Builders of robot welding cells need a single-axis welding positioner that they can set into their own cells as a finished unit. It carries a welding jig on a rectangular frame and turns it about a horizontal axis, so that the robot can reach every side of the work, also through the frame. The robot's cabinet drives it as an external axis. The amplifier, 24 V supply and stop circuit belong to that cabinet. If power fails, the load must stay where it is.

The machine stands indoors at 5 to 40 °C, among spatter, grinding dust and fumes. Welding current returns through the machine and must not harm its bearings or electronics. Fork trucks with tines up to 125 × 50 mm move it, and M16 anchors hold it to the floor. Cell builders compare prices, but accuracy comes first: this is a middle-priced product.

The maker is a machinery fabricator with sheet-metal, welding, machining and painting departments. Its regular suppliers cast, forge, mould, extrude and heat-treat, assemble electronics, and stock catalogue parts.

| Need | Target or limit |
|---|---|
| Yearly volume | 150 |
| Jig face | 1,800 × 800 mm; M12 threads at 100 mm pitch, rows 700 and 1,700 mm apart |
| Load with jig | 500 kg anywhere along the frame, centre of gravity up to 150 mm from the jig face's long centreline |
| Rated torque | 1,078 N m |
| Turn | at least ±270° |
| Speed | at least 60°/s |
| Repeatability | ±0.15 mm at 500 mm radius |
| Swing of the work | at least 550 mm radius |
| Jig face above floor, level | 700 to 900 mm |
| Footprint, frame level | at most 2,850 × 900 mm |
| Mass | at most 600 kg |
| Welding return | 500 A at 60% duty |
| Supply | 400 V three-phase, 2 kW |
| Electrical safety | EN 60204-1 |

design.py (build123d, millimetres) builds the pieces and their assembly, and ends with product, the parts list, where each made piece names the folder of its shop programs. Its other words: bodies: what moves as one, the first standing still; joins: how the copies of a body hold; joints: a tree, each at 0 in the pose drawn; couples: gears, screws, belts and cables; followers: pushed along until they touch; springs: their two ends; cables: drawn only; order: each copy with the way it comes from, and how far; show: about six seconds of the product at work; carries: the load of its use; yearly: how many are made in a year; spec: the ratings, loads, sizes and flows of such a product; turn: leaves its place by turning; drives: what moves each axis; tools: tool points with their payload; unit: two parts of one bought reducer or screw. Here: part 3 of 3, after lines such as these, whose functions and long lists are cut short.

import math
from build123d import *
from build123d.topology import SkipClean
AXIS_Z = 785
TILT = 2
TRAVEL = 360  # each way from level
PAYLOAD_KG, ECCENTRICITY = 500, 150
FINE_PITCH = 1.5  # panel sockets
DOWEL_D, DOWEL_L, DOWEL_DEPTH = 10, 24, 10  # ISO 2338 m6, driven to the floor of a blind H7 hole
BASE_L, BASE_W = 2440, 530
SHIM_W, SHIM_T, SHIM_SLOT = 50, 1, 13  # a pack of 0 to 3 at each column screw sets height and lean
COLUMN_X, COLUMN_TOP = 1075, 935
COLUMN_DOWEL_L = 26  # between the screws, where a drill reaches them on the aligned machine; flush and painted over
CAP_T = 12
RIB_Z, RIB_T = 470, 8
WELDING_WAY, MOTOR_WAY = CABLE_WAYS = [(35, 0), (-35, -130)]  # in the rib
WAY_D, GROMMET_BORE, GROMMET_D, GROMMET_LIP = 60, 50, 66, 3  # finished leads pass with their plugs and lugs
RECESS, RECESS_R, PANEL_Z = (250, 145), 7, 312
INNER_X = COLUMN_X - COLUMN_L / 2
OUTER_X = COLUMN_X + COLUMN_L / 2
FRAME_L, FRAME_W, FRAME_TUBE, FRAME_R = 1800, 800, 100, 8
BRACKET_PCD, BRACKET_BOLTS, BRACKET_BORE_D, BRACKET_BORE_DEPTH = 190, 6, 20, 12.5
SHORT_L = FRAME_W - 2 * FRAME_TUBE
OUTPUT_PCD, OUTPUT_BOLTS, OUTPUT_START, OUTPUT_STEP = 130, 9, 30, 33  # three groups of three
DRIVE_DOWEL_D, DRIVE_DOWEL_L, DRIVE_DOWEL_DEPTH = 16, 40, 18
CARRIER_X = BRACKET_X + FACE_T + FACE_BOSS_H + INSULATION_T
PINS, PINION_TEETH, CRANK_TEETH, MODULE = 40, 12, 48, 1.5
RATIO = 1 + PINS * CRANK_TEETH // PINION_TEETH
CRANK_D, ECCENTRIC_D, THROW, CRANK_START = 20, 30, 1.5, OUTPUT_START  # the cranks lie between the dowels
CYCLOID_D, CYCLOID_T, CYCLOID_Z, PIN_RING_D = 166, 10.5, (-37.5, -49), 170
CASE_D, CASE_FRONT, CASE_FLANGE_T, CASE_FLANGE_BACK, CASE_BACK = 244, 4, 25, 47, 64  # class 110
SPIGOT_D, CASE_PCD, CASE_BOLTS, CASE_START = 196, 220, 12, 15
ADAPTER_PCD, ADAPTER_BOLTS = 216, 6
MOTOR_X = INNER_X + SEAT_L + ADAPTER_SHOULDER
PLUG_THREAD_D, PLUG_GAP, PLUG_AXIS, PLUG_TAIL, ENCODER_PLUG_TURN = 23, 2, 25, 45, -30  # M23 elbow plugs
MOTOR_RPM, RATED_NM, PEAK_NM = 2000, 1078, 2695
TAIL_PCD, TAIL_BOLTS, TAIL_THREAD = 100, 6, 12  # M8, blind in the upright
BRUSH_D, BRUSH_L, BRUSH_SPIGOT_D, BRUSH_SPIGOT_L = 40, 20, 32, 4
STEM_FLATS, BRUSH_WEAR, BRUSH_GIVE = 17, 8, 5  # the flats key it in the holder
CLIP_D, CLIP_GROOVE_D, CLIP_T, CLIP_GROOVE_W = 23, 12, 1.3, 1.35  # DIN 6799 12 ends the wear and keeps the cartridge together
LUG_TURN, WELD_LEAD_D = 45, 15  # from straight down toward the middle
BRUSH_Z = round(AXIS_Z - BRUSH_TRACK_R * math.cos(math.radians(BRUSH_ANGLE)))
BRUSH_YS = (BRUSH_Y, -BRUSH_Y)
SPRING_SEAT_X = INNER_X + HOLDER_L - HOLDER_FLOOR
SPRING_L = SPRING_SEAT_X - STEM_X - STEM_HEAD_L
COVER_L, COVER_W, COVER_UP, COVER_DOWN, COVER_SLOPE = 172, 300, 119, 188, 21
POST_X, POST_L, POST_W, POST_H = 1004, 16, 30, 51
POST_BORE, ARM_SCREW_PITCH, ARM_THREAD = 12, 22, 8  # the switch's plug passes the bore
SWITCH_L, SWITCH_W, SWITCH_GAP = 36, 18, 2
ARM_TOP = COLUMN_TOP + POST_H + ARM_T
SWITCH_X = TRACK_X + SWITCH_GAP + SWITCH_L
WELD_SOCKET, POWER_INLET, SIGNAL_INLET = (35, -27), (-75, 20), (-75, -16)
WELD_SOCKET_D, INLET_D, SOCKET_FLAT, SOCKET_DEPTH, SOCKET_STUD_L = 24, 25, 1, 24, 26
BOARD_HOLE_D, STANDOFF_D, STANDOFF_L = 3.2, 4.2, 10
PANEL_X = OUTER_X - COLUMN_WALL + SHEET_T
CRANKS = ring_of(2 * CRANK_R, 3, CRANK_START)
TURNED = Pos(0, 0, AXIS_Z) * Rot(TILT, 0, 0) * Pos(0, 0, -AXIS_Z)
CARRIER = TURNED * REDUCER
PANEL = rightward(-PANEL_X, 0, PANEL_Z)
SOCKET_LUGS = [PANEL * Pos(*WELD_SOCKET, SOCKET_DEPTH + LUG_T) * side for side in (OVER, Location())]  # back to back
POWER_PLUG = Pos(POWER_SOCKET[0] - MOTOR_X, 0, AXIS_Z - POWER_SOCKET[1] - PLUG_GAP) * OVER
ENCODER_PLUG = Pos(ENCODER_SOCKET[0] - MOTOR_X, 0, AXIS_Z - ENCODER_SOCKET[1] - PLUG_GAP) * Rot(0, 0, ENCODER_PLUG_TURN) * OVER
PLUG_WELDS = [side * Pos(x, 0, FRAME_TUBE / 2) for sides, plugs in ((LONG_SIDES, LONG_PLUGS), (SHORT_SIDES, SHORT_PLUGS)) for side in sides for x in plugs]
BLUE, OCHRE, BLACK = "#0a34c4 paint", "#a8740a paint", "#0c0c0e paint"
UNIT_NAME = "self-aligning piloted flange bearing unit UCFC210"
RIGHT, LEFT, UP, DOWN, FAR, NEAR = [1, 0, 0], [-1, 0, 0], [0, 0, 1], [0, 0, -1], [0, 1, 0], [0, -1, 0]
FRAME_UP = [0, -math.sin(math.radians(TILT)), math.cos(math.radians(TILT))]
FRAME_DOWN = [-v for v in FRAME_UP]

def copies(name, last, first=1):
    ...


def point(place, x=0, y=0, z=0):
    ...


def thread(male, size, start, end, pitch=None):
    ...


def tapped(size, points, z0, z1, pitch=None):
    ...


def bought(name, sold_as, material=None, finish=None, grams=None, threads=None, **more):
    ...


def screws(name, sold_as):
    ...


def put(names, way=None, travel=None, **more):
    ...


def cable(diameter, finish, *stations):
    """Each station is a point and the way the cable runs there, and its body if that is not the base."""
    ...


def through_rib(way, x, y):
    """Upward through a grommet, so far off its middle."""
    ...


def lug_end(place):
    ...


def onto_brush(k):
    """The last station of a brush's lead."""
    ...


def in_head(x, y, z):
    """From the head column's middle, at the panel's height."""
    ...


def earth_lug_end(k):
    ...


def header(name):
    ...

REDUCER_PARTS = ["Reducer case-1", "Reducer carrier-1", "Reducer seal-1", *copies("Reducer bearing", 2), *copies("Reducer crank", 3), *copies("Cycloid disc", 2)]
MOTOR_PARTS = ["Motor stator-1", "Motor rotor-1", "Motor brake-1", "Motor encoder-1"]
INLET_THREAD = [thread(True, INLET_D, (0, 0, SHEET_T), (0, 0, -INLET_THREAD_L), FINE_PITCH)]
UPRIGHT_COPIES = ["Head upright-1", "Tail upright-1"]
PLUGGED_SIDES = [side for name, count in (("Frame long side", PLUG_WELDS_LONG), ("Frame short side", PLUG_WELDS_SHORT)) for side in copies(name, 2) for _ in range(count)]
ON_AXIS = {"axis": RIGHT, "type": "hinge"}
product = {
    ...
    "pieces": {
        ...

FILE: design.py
        **bought("Gear seal", "bonded seal washer 6.7x11x1", "steel", "zinc steel", 0.5),
        **bought("Bearing housing", UNIT_NAME, "cast iron", "#2e5d43 paint", 2400),
        **bought("Bearing inner ring", UNIT_NAME, "steel", "steel", 500),
        **screws("Closing screw", "ISO4762 M8x12"),
        **bought("Home switch", "inductive proximity switch 18x18x36, PNP, 24 V 10 mA, 4 mm range", "PBT", "#d01824 plastic", 40),
        **bought("Cable bush", f"slit rubber grommet sleeve for a {POST_BORE} mm hole, bore 4", "rubber NBR", "black rubber", 1.7),
        **bought("Rib grommet", f"rubber grommet for a {WAY_D} mm hole in {RIB_T} mm plate, bore {GROMMET_BORE}", "rubber NBR", "black rubber", 18),
        **bought("Brush", f"copper-graphite earthing brush {BRUSH_D} x {BRUSH_L}, 85% copper, 25 A/cm2, with tinned back", "copper-graphite", "#7a4a34 paint", 150),
        **bought("Brush clip", f"DIN6799 {CLIP_GROOVE_D}"),
        **bought("Column shim", f"pack of slotted alignment shims {SHIM_W} x {SHIM_W}, slot {SHIM_SLOT}", "stainless steel 304", "steel"),
        **bought("Welding socket", "insulated welding cable panel socket, size 70-95, 500 A", "brass", "#c4301e plastic", 150,
                 [thread(True, WELD_SOCKET_D, (0, 0, 0), (0, 0, 12), FINE_PITCH), thread(True, 12, (0, 0, SOCKET_DEPTH), (0, 0, SOCKET_DEPTH + SOCKET_STUD_L))]),
        **bought("Power inlet", "M23 rear-mounted panel socket on M25x1.5, keyed, 6 poles, 630 V 28 A, with yellow cap", "zinc", "#e8a818 plastic", 60, INLET_THREAD),
        **bought("Signal inlet", "M23 rear-mounted panel socket on M25x1.5, keyed, 9 poles, signal, with yellow cap", "zinc", "#e09a18 plastic", 50, INLET_THREAD),
        **bought("Socket nut", "locknut M24x1.5", "brass", "nickel", 14, tapped(WELD_SOCKET_D, [(0, 0)], 0, 5, FINE_PITCH)),
        **bought("Inlet nut", "locknut M25x1.5", "brass", "brass", 7, tapped(INLET_D, [(0, 0)], 0, 4, FINE_PITCH)),
        **bought("Welding lug", "tube cable lug 70 mm2 M12", "copper", "copper", 42),
        **bought("Lug washer", "conical spring washer DIN 6796 M12", "steel", "blackened steel", 12),
        **bought("Faceplate washer", "heavy washer DIN 7349 M12", "steel", "zinc steel", 27),
        **bought("Faceplate spring washer", "conical spring washer DIN 6796 M12", "steel", "blackened steel", 12),
        **bought("Bearing washer", "heavy washer DIN 7349 M10", "steel", "zinc steel", 13),
        **bought("Bearing spring washer", "conical spring washer DIN 6796 M10", "steel", "blackened steel", 6),
        **bought("Earth washer", "toothed lock washer DIN 6798 A M6", "steel", "zinc steel", 0.4),
        **bought("Earth lug", "ring cable lug 4 mm2 M6", "copper", "tin", 3),
        **bought("Standoff", f"STANDOFF M3x{STANDOFF_L}"),

        **screws("Column screw", "ISO4762 M12x35"), **screws("Faceplate screw", "ISO4762 M12x40"), **screws("Frame screw", "ISO4762 M12x35"),
        **screws("Bearing screw", "ISO4762 M10x45"), **screws("Bracket screw", "ISO4762 M12x25"), **screws("Keeper screw", "ISO4762 M12x25"),
        **screws("Reducer screw", "ISO4762 M10x45"), **screws("Adapter screw", "ISO4762 M8x30"), **screws("Motor screw", "ISO4762 M8x25"), **screws("Shaft screw", "ISO4762 M8x25"),
        **screws("Gear screw", "ISO4762 M6x45"), **screws("Flag screw", "ISO4762 M5x20"), **screws("Holder screw", "ISO4762 M5x20"),
        **screws("Post screw", "ISO4762 M5x16"), **screws("Switch screw", "ISO4762 M3x25"), **screws("Cover screw", "ISO7380 M6x10"),
        **screws("Panel screw", "ISO7380 M4x6"), **bought("Arm screw", "ISO7380 M3x10"), **bought("Board screw", "ISO7380 M3x6"), **bought("Earth screw", "ISO7380 M6x8"),
        **bought("Column washer", "ISO7089 M12"), **bought("Frame washer", "ISO7089 M12"),
        **bought("Lug nut", "ISO4032 M12"), **bought("Switch nut", "ISO4032 M3"), **bought("Earth nut", "ISO4032 M6"), **bought("Earth stud", "STUD M6x12"),
        **bought("Column dowel", f"ISO2338 {DOWEL_D}x{COLUMN_DOWEL_L}", finish=BLUE), **bought("Bracket dowel", f"ISO2338 {DOWEL_D}x{DOWEL_L}"),
        **bought("Frame dowel", f"ISO2338 {DOWEL_D}x{DOWEL_L}"),
        **bought("Drive dowel", f"ISO2338 {DRIVE_DOWEL_D}x{DRIVE_DOWEL_L}"),
    },
    "bodies": {
        "base": ["Base rail-1"],
        "frame": [
            "Reducer carrier-1", "Insulating disc-1", "Faceplate-1", "Centre pin-1", "Home flag-1", *copies("Flag screw", 2),
            *copies("Faceplate sleeve", OUTPUT_BOLTS), *copies("Faceplate washer", OUTPUT_BOLTS), *copies("Faceplate screw", OUTPUT_BOLTS),
            *copies("Faceplate spring washer", 2 * OUTPUT_BOLTS), *copies("Drive dowel", 3), *copies("Dowel bush", 3),
            *UPRIGHT_COPIES, *copies("Bracket shelf", 2), *copies("Gusset", 4), *copies("Bracket screw", BRACKET_BOLTS), "Bracket dowel-1",
            *copies("Frame long side", 2), *copies("Frame short side", 2), *copies("Frame cap", 4),
            *copies("Long jig strip", 2), *copies("Short jig strip", 2), *copies("Mounting strip", 2), *copies("Plug weld", len(PLUG_WELDS)), *copies("Corner weld", 4),
            *copies("Frame dowel", 2), *copies("Frame washer", 8), *copies("Frame screw", 8),
            "Tail shaft-1", *copies("Shaft screw", TAIL_BOLTS), "Bearing inner ring-1", "Shaft keeper-1", "Keeper screw-1",
        ],
        "rotor": ["Motor rotor-1", "Motor key-1", "Input gear-1", "Gear seal-1", "Gear screw-1"],
        **{f"crank {k}": [f"Reducer crank-{k}"] for k in (1, 2, 3)},
        **{f"disc {k}": [f"Cycloid disc-{k}"] for k in (1, 2)},
        **{f"brush {k}": [f"{name}-{k}" for name in ("Brush stem", "Brush", "Brush clip", "Welding lug", "Lug washer", "Lug nut")] for k in (1, 2)},
    },
    # MAG welds, with TIG at the motor cover's corners. Each jig strip is wedged up in its loose tube, and welded at its ends and plugs.
    # Ribs and caps are welded all round across their play; each is listed with the one wall that it touches
    # Every screw on the turning frame, and the gear screw, goes in with thread locker, which is not listed
    "joins": [
        *[[f"{name}-{k}", f"Base rail-{(k + 1) // 2}", "weld"] for name in ("Rail cap", "Anchor foot", "Column pad") for k in (1, 2, 3, 4)],
        *[[piece, rail, "weld"] for piece in [*copies("Cross member", 4), *copies("Fork pocket", 2), "Deck-1"] for rail in copies("Base rail", 2)],
        ["Deck-1", "Cross member-2", "weld"], ["Deck-1", "Cross member-4", "weld"],
        *[[piece, "Head column-1", "weld"] for piece in ("Foot plate-1", "Column rib-1", "Head cap-1", "Reducer seat-1", "Panel frame-1")],
        *[[piece, "Tail column-1", "weld"] for piece in ("Foot plate-2", "Column rib-2", "Tail cap-1", "Bearing seat-1")],
        *[[piece, upright, "weld"] for k, upright in enumerate(UPRIGHT_COPIES, 1) for piece in (f"Bracket shelf-{k}", *copies("Gusset", 2 * k, 2 * k - 1))],
        *[[f"Gusset-{k}", f"Bracket shelf-{(k + 1) // 2}", "weld"] for k in (1, 2, 3, 4)],
        *[[short, long, "weld"] for short in copies("Frame short side", 2) for long in copies("Frame long side", 2)],
        *[[f"Frame cap-{k}", f"Frame long side-{(k + 1) // 2}", "weld"] for k in (1, 2, 3, 4)],
        *[[f"Long jig strip-{k}", f"Frame long side-{k}", "weld"] for k in (1, 2)],
        *[[f"{name}-{k}", f"Frame short side-{k}", "weld"] for name in ("Short jig strip", "Mounting strip") for k in (1, 2)],
        *[[f"Plug weld-{k}", side, "weld"] for k, side in enumerate(PLUGGED_SIDES, 1)],
        *[[f"Corner weld-{k}", f"Frame long side-{(k + 1) // 2}", "weld"] for k in (1, 2, 3, 4)],
        *[[f"Foot weld-{k}", f"Anchor foot-{k}", "weld"] for k in (1, 2, 3, 4)],
        *[[f"Column weld-{k}", f"Foot plate-{k}", "weld"] for k in (1, 2)],
        *[[f"Brush-{k}", f"Brush stem-{k}", "solder"] for k in (1, 2)],
        ["Cover top-1", "Cover wall-1", "weld"], ["Cover bottom-1", "Cover wall-1", "weld"],
        # The dowels are m6 in H7 and drawn at their nominal size; blind holes keep them from walking out
        *[[f"Column dowel-{k}", f"Column pad-{pad}", "press"] for k, pad in ((1, 4), (2, 1), (3, 2), (4, 3))],
        ["Bracket dowel-1", "Faceplate-1", "press"],
        *[[f"Drive dowel-{k}", "Reducer carrier-1", "press"] for k in (1, 2, 3)],
        *[[f"Dowel bush-{k}", "Faceplate-1", "press"] for k in (1, 2, 3)],
        *[[f"Frame dowel-{k}", f"Bracket shelf-{k}", "press"] for k in (1, 2)],
        ["Input seal-1", "Motor adapter-1", "press"], ["Cable bush-1", "Switch post-1", "press"],
        ["Spigot O-ring-1", "Reducer case-1", "press"], ["Spigot O-ring-2", "Motor adapter-1", "press"],  # only stretched onto their grooves' roots
        *[[piece, "Connector panel-1", "press"] for piece in [*copies("Standoff", 4), "Earth stud-1"]],  # self-clinched
    ],
    "joints": [
        # The controller limits the turn, and a cell's fence keeps hands from the frame. The tail journal's float is no joint
        {"name": "turn", "on": "base", "moves": "frame", "at": [-CARRIER_X, 0, AXIS_Z], **ON_AXIS, "range": [-TRAVEL - TILT, TRAVEL - TILT]},
        {"name": "rotor", "on": "base", "moves": "rotor", "at": [-MOTOR_X, 0, AXIS_Z], **ON_AXIS},
        *[{"name": f"crank {k}", "on": "frame", "moves": f"crank {k}", "at": point(CARRIER, x, y, -CASE_BACK), **ON_AXIS} for k, (x, y) in enumerate(CRANKS, 1)],
        *[{"name": f"disc {k}", "on": "crank 1", "moves": f"disc {k}", "at": point(CARRIER, CRANKS[0][0] + throw, CRANKS[0][1], z + CYCLOID_T / 2), **ON_AXIS}
          for k, z, throw in zip((1, 2), CYCLOID_Z, (THROW, -THROW))],
        # Each brush follows the faceplate as it wears, until its clip meets the holder; the end of its flats stops it the other way.
        *[{"name": f"brush {k}", "type": "slide", "on": "base", "moves": f"brush {k}", "at": [-INNER_X, y, BRUSH_Z], "axis": RIGHT, "range": [-BRUSH_GIVE, BRUSH_WEAR]}
          for k, y in enumerate(BRUSH_YS, 1)],
    ],
    "couples": [
        {"follows": "rotor", "drive": "turn", "ratio": RATIO, "between": ["Input gear-1", "Reducer carrier-1"], "unit": True},
        *[{"follows": f"crank {k}", "drive": "turn", "ratio": -PINS, "between": [f"Reducer crank-{k}", "Reducer carrier-1"], "unit": True} for k in (1, 2, 3)],
        *[{"follows": f"disc {k}", "drive": "turn", "ratio": PINS, "between": [f"Cycloid disc-{k}", "Reducer carrier-1"], "unit": True} for k in (1, 2)],
    ],
    "followers": [{"joint": f"brush {k}", "between": [f"Brush-{k}", "Faceplate-1"], "toward": 1} for k in (1, 2)],
    "springs": [{"copy": f"Brush spring-{k}", "from": ["base", [-SPRING_SEAT_X, y, BRUSH_Z]], "to": [f"brush {k}", [SPRING_L - SPRING_SEAT_X, y, BRUSH_Z]]} for k, y in enumerate(BRUSH_YS, 1)],
    # 9.55 N m x 161 x 0.8 is 1230 N m and the motor's peak three times that, so the amplifier is set to the reducer's ratings.
    "drives": [{"joint": "turn", "by": ["Motor stator-1", "Motor rotor-1"], "rated": RATED_NM, "peak": PEAK_NM, "speed": 6 * MOTOR_RPM // RATIO, "brake": True}],
    "tools": [{"on": "Frame long side-1", "at": point(TURNED, z=AXIS_Z + ECCENTRICITY), "payload_kg": PAYLOAD_KG}],
    # Amplifier, 24 V supply and the two-channel stop circuit stand in the robot's cabinet; a stop removes torque and drops the brake.
    # 400 V three-phase, 6 A, 18 A peak: amplifier > power inlet (28 A) > 4 x 2.5 mm2 > power plug (28 A) > stator.
    # The winding's thermal protector reports through the encoder's data pair, and the amplifier trips on it and on overload.
    # 24 V brake, 0.8 A: amplifier's brake relay > power inlet > 2 x 0.75 mm2 in the same cable > power plug > brake.
    # 5 V encoder, 0.15 A, and its data pair: amplifier > signal inlet > board J1 > J2 > encoder plug; 3.6 V backup from the board's cell.
    # 24 V control, 0.03 A: cabinet > signal inlet > board J1 > fuse > J3 > home switch, whose output returns to a controller input.
    # Welding return, 500 A at 60% duty: jig > frame > head bracket > faceplate > two brushes > 70 mm2 each (250 A of the 355 A that it bears) > welding socket.
    # It is insulated from column and bearings. Its contact faces, the brushes' track and the faces of the earth lugs are masked from paint.
    # Protective earth: power inlet > 4 mm2 > column > 4 mm2 > connector panel, and a core of its cable to the motor; base and tail by their bare, bolted pads.
    # Each lead is a finished harness and hangs free in the rib's grommet. Its loop below lets the panel come out a hand's width, and the brushes slide.
    "cables": [
        cable(12, "orange rubber", (point(PANEL, *POWER_INLET, SOCKET_DEPTH), RIGHT), (in_head(5, -75, 20), RIGHT), (in_head(50, -85, -25), DOWN),
              (in_head(10, -112, -70), [-1, -0.6, 0]), (in_head(-29, -140, -20), UP), *through_rib(MOTOR_WAY, 6, -10),
              ((-OUTER_X + 62, 0, AXIS_Z - 155), UP), (point(POWER_PLUG, PLUG_TAIL, 0, PLUG_AXIS), LEFT)),
        cable(7, "green rubber", (header("encoder"), RIGHT), (in_head(-25, 12, 45), RIGHT), (in_head(10, -25, 65), NEAR), (in_head(-20, -95, 70), [-1, -1, 0.4]),
              *through_rib(MOTOR_WAY, -14, 4), ((-OUTER_X + 35, -42, AXIS_Z - 135), UP), ((-OUTER_X - 10, -42, AXIS_Z - 83), LEFT),
              ((-OUTER_X - 45, -38, AXIS_Z - 83), LEFT),
              (point(ENCODER_PLUG, PLUG_TAIL, 0, PLUG_AXIS), [-math.cos(math.radians(ENCODER_PLUG_TURN)), -math.sin(math.radians(ENCODER_PLUG_TURN)), 0])),
        cable(3, "grey rubber", (header("switch"), RIGHT), (in_head(20, -20, 45), [1, -0.3, 0]), (in_head(65, -70, 45), NEAR), (in_head(20, -118, 85), [-1, 0, 0.6]),
              *through_rib(MOTOR_WAY, 12, 10), ((-POST_X - 20, -165, BRUSH_Z), UP),
              ((-POST_X, -160, AXIS_Z), UP), ((-POST_X, -110, COLUMN_TOP - 35), [0, 1, 0.6]), ((-POST_X, -30, COLUMN_TOP - CAP_T - 3), FAR),
              ((-POST_X, -15, COLUMN_TOP - CAP_T - 3), FAR), ((-POST_X, 0, COLUMN_TOP), UP), ((-POST_X, 0, ARM_TOP - 2), UP),
              ((-POST_X + 11, 0, ARM_TOP + SWITCH_W / 2), RIGHT), ((-SWITCH_X, 0, ARM_TOP + SWITCH_W / 2), RIGHT)),
        cable(6, "grey rubber", (point(PANEL, *SIGNAL_INLET, SOCKET_DEPTH), RIGHT), ((-PANEL_X + 60, -40, PANEL_Z), [0, 1, 0.45]), (header("cabinet"), LEFT)),
        cable(WELD_LEAD_D, "black rubber", (lug_end(SOCKET_LUGS[0]), FAR), (in_head(0, 172, -45), [1, 0, -0.3]), (in_head(72, 100, -75), NEAR),
              (in_head(70, 30, -5), UP), *through_rib(WELDING_WAY, 8, -7), onto_brush(2)),
        cable(WELD_LEAD_D, "black rubber", (lug_end(SOCKET_LUGS[1]), FAR), (in_head(-2, 150, -40), [1, 0, -0.3]), (in_head(50, 98, -62), NEAR),
              (in_head(48, 42, -5), UP), *through_rib(WELDING_WAY, -8, 7), onto_brush(1)),
        cable(4, "#b8c820 rubber", (point(PANEL, POWER_INLET[0], POWER_INLET[1] + 9, SOCKET_DEPTH), RIGHT), (in_head(-15, -48, -10), DOWN),
              (in_head(10, -42, -105), RIGHT), (in_head(38, -35, -30), UP), (in_head(64, -35, 15), RIGHT), (earth_lug_end(0), DOWN)),
        cable(4, "#b8c820 rubber", (earth_lug_end(2), FAR), (in_head(-68, 6, -48), RIGHT), (in_head(-35, 6, -80), DOWN), (in_head(0, 5, -110), RIGHT),
              (in_head(36, 5, -40), UP), (in_head(63, 5, 12), RIGHT), (earth_lug_end(1), DOWN)),
    ],
    "order": [
        put(copies("Anchor foot", 4)),
        put(copies("Base rail", 2), UP, 50),
        put(copies("Foot weld", 4), in_place="poured"),
        put(copies("Cross member", 4), UP, 170),
        put(copies("Fork pocket", 2), NEAR, BASE_W + 20),
        put(["Rail cap-1", "Rail cap-4"], LEFT, 20), put(["Rail cap-2", "Rail cap-3"], RIGHT, 20),
        put(copies("Column pad", 4), UP, 30),
        put("Deck-1", UP, 30),
        {"group": "headstock", "steps": [
            put("Head column-1"), put("Column rib-1", UP, 480), put("Panel frame-1", path=[[10, 0, 0], [0, 0, -230]]),
            put("Reducer seat-1", RIGHT, 90), put("Head cap-1", UP, 30), put("Foot plate-1", DOWN, 30), put("Column weld-1", in_place="poured"),
            put(copies("Rib grommet", 2), in_place="opened")]},
        {"group": "tailstock", "steps": [
            put("Tail column-1"), put("Column rib-2", DOWN, 300),
            put("Bearing seat-1", LEFT, 40), put("Tail cap-1", UP, 30), put("Foot plate-2", DOWN, 30), put("Column weld-2", in_place="poured")]},
        put(copies("Column shim", 8), UP, 20), put("@headstock", UP, 50), put("@tailstock", UP, 50),
        put(copies("Column washer", 8), UP, 20), put(copies("Column screw", 8), UP, 40),
        # They close the holes of the M8 eye bolts, a pair of which lifts its column alone, as the stencil says; the whole machine goes by its fork pockets.
        put(copies("Closing screw", 4), UP, 30),
        # On the press, a three-post anvil backs the carrier between the crank gears, so that no bearing feels the dowels go in.
        {"group": "reducer", "steps": [put(REDUCER_PARTS), put(copies("Drive dowel", 3), RIGHT, 30), put("Spigot O-ring-1", in_place="opened")]},
        put("@reducer", RIGHT, 110), put(copies("Reducer screw", CASE_BOLTS), RIGHT, 70),
        {"group": "adapter", "steps": [
            put("Motor adapter-1"), put("Input seal-1", LEFT, 60), put("Spigot O-ring-2", in_place="opened"), put("Motor O-ring-1", LEFT, 10)]},
        put("@adapter", LEFT, 170), put(copies("Adapter screw", ADAPTER_BOLTS), LEFT, 170),
        {"group": "motor", "steps": [put(MOTOR_PARTS), put("Motor key-1", UP, 20), put("Input gear-1", RIGHT, 60), put("Gear seal-1", RIGHT, 10), put("Gear screw-1", RIGHT, 55)]},
        put("@motor", LEFT, 170), put(copies("Motor screw", 4), LEFT, 240), put(copies("Plug ring", 2), LEFT, 240), put(copies("Grease plug", 2), LEFT, 240),
        put(["Power plug-1", "Encoder plug-1"], DOWN, 30),
        {"group": "faceplate", "steps": [put("Faceplate-1"), put(copies("Dowel bush", 3), LEFT, 40)]},
        put("Insulating disc-1", RIGHT, 40), put("@faceplate", RIGHT, 30),
        *[put(copies(name, OUTPUT_BOLTS), RIGHT, 60) for name in ("Faceplate sleeve", "Faceplate washer", "Faceplate spring washer")],
        put(copies("Faceplate spring washer", 2 * OUTPUT_BOLTS, OUTPUT_BOLTS + 1), RIGHT, 60), put(copies("Faceplate screw", OUTPUT_BOLTS), RIGHT, 60),
        put(["Centre pin-1", "Bracket dowel-1"], RIGHT, 40), put("Home flag-1", FRAME_UP, 20), put(copies("Flag screw", 2), FRAME_UP, 40),
        *[step for k in (1, 2) for step in (
            {"group": f"plunger {k}", "steps": [put(f"Brush stem-{k}"), put(f"Brush-{k}", RIGHT, 10)]},
            {"group": f"cartridge {k}", "steps": [put(f"Brush holder-{k}"), put(f"Brush spring-{k}", RIGHT, 70), put(f"@plunger {k}", RIGHT, 120), put(f"Brush clip-{k}", DOWN, 30)]},
            put(f"@cartridge {k}", LEFT, 240))],
        put(copies("Holder screw", 4), LEFT, 210),
        put(copies("Welding lug", 2), path=[[-30, 0, 0], [0, 0, 20], [-130, 0, 0]]), put(copies("Lug washer", 2), LEFT, 170), put(copies("Lug nut", 2), LEFT, 170),
        put("Insulating ring-1", RIGHT, 200), put(["Bearing housing-1", "Bearing inner ring-1"], RIGHT, 200),
        *[put(copies(name, 4), RIGHT, 210) for name in ("Bearing sleeve", "Bearing washer", "Bearing spring washer", "Bearing screw")],
        *[{"group": f"bracket {k}", "steps": [
            put(UPRIGHT_COPIES[k - 1]), put(f"Bracket shelf-{k}", way, 20), put(copies("Gusset", 2 * k, 2 * k - 1), way, 120), put(f"Frame dowel-{k}", FRAME_UP, 40), *more]}
          for k, way, more in ((1, RIGHT, []), (2, LEFT, [put("Tail shaft-1", RIGHT, 30), put(copies("Shaft screw", TAIL_BOLTS), RIGHT, 40)]))],
        put("@bracket 1", RIGHT, 40), put(copies("Bracket screw", BRACKET_BOLTS), RIGHT, 50),
        put("@bracket 2", LEFT, 110), put("Shaft keeper-1", RIGHT, 140), put("Keeper screw-1", RIGHT, 160),
        # The columns are shimmed and shifted until the tail's journal lies within 0.2 of the reducer's axis, shot by a laser on the faceplate.
        {"group": "frame", "steps": [
            put(copies("Frame short side", 2)),
            put(copies("Short jig strip", 2), [0, FRAME_UP[2], -FRAME_UP[1]], SHORT_L), put(copies("Mounting strip", 2), FRAME_DOWN, 20),
            put(copies("Frame long side", 2), FRAME_UP, 120), put(copies("Long jig strip", 2), RIGHT, FRAME_L),
            put(["Frame cap-1", "Frame cap-4"], LEFT, 20), put(["Frame cap-2", "Frame cap-3"], RIGHT, 20),
            put([*copies("Plug weld", len(PLUG_WELDS)), *copies("Corner weld", 4)], in_place="poured")]},
        put("@frame", FRAME_UP, 360), put(copies("Frame washer", 8), FRAME_DOWN, 130), put(copies("Frame screw", 8), FRAME_DOWN, 160),
        # Once the frame turns at an even motor current, each foot plate is drilled and reamed together with its pads.
        put(copies("Column dowel", 4), UP, 40),
        {"group": "home switch", "steps": [
            put("Switch post-1"), put("Switch arm-1", UP, 10), put(copies("Arm screw", 2), UP, 15), put("Cable bush-1", UP, 15),
            put("Home switch-1", UP, 20), put(copies("Switch screw", 2), UP, 40), put(copies("Switch nut", 2), DOWN, 20)]},
        put("@home switch", UP, 30), put(copies("Post screw", 2), UP, 30),
        *[put(copies(name, 2), LEFT, 210) for name in ("Earth lug", "Earth washer", "Earth screw")],
        {"group": "panel", "steps": [
            put("Connector panel-1"), put([*copies("Standoff", 4), "Earth stud-1"], LEFT, 20), put("Welding socket-1", LEFT, 60),
            put(["Socket nut-1", "Power inlet-1", "Signal inlet-1"], RIGHT, 60), put(copies("Inlet nut", 2), LEFT, 30),
            *[put(name, RIGHT, 40) for name in ("Welding lug-3", "Welding lug-4", "Lug washer-3", "Lug nut-3")],
            put("Earth lug-3", RIGHT, 20), put("Earth washer-3", RIGHT, 20), put("Earth nut-1", RIGHT, 20),
            put("Junction board-1", RIGHT, 20), put(copies("Board screw", 4), RIGHT, 20)]},
        put("@panel", LEFT, 70), put(copies("Panel screw", 4), LEFT, 20),
        {"group": "motor cover", "steps": [put("Cover wall-1"), put("Cover top-1", UP, 20), put("Cover bottom-1", DOWN, 80)]},
        put("@motor cover", LEFT, 190), put(copies("Cover screw", 4), LEFT, 30),
        put("Tail cover-1", RIGHT, 20), put(copies("Cover screw", 8, 5), RIGHT, 30),
    ],
    "show": [{"move": {"turn": angle - TILT}, "seconds": 1.5} for angle in (90, 180, 270, 360)],
    "carries": [{"on": copies("Frame long side", 2), "newtons": round(9.81 * PAYLOAD_KG)}],
    "spec": {
        "grams": 520000,
        "size": [BASE_L / 2 + OUTER_X + COVER_L, FRAME_W, None],
        "volts": 400, "watts": 2000,
        "loads": [{"joint": "turn", "newton_metres": RATED_NM}],
    },
}
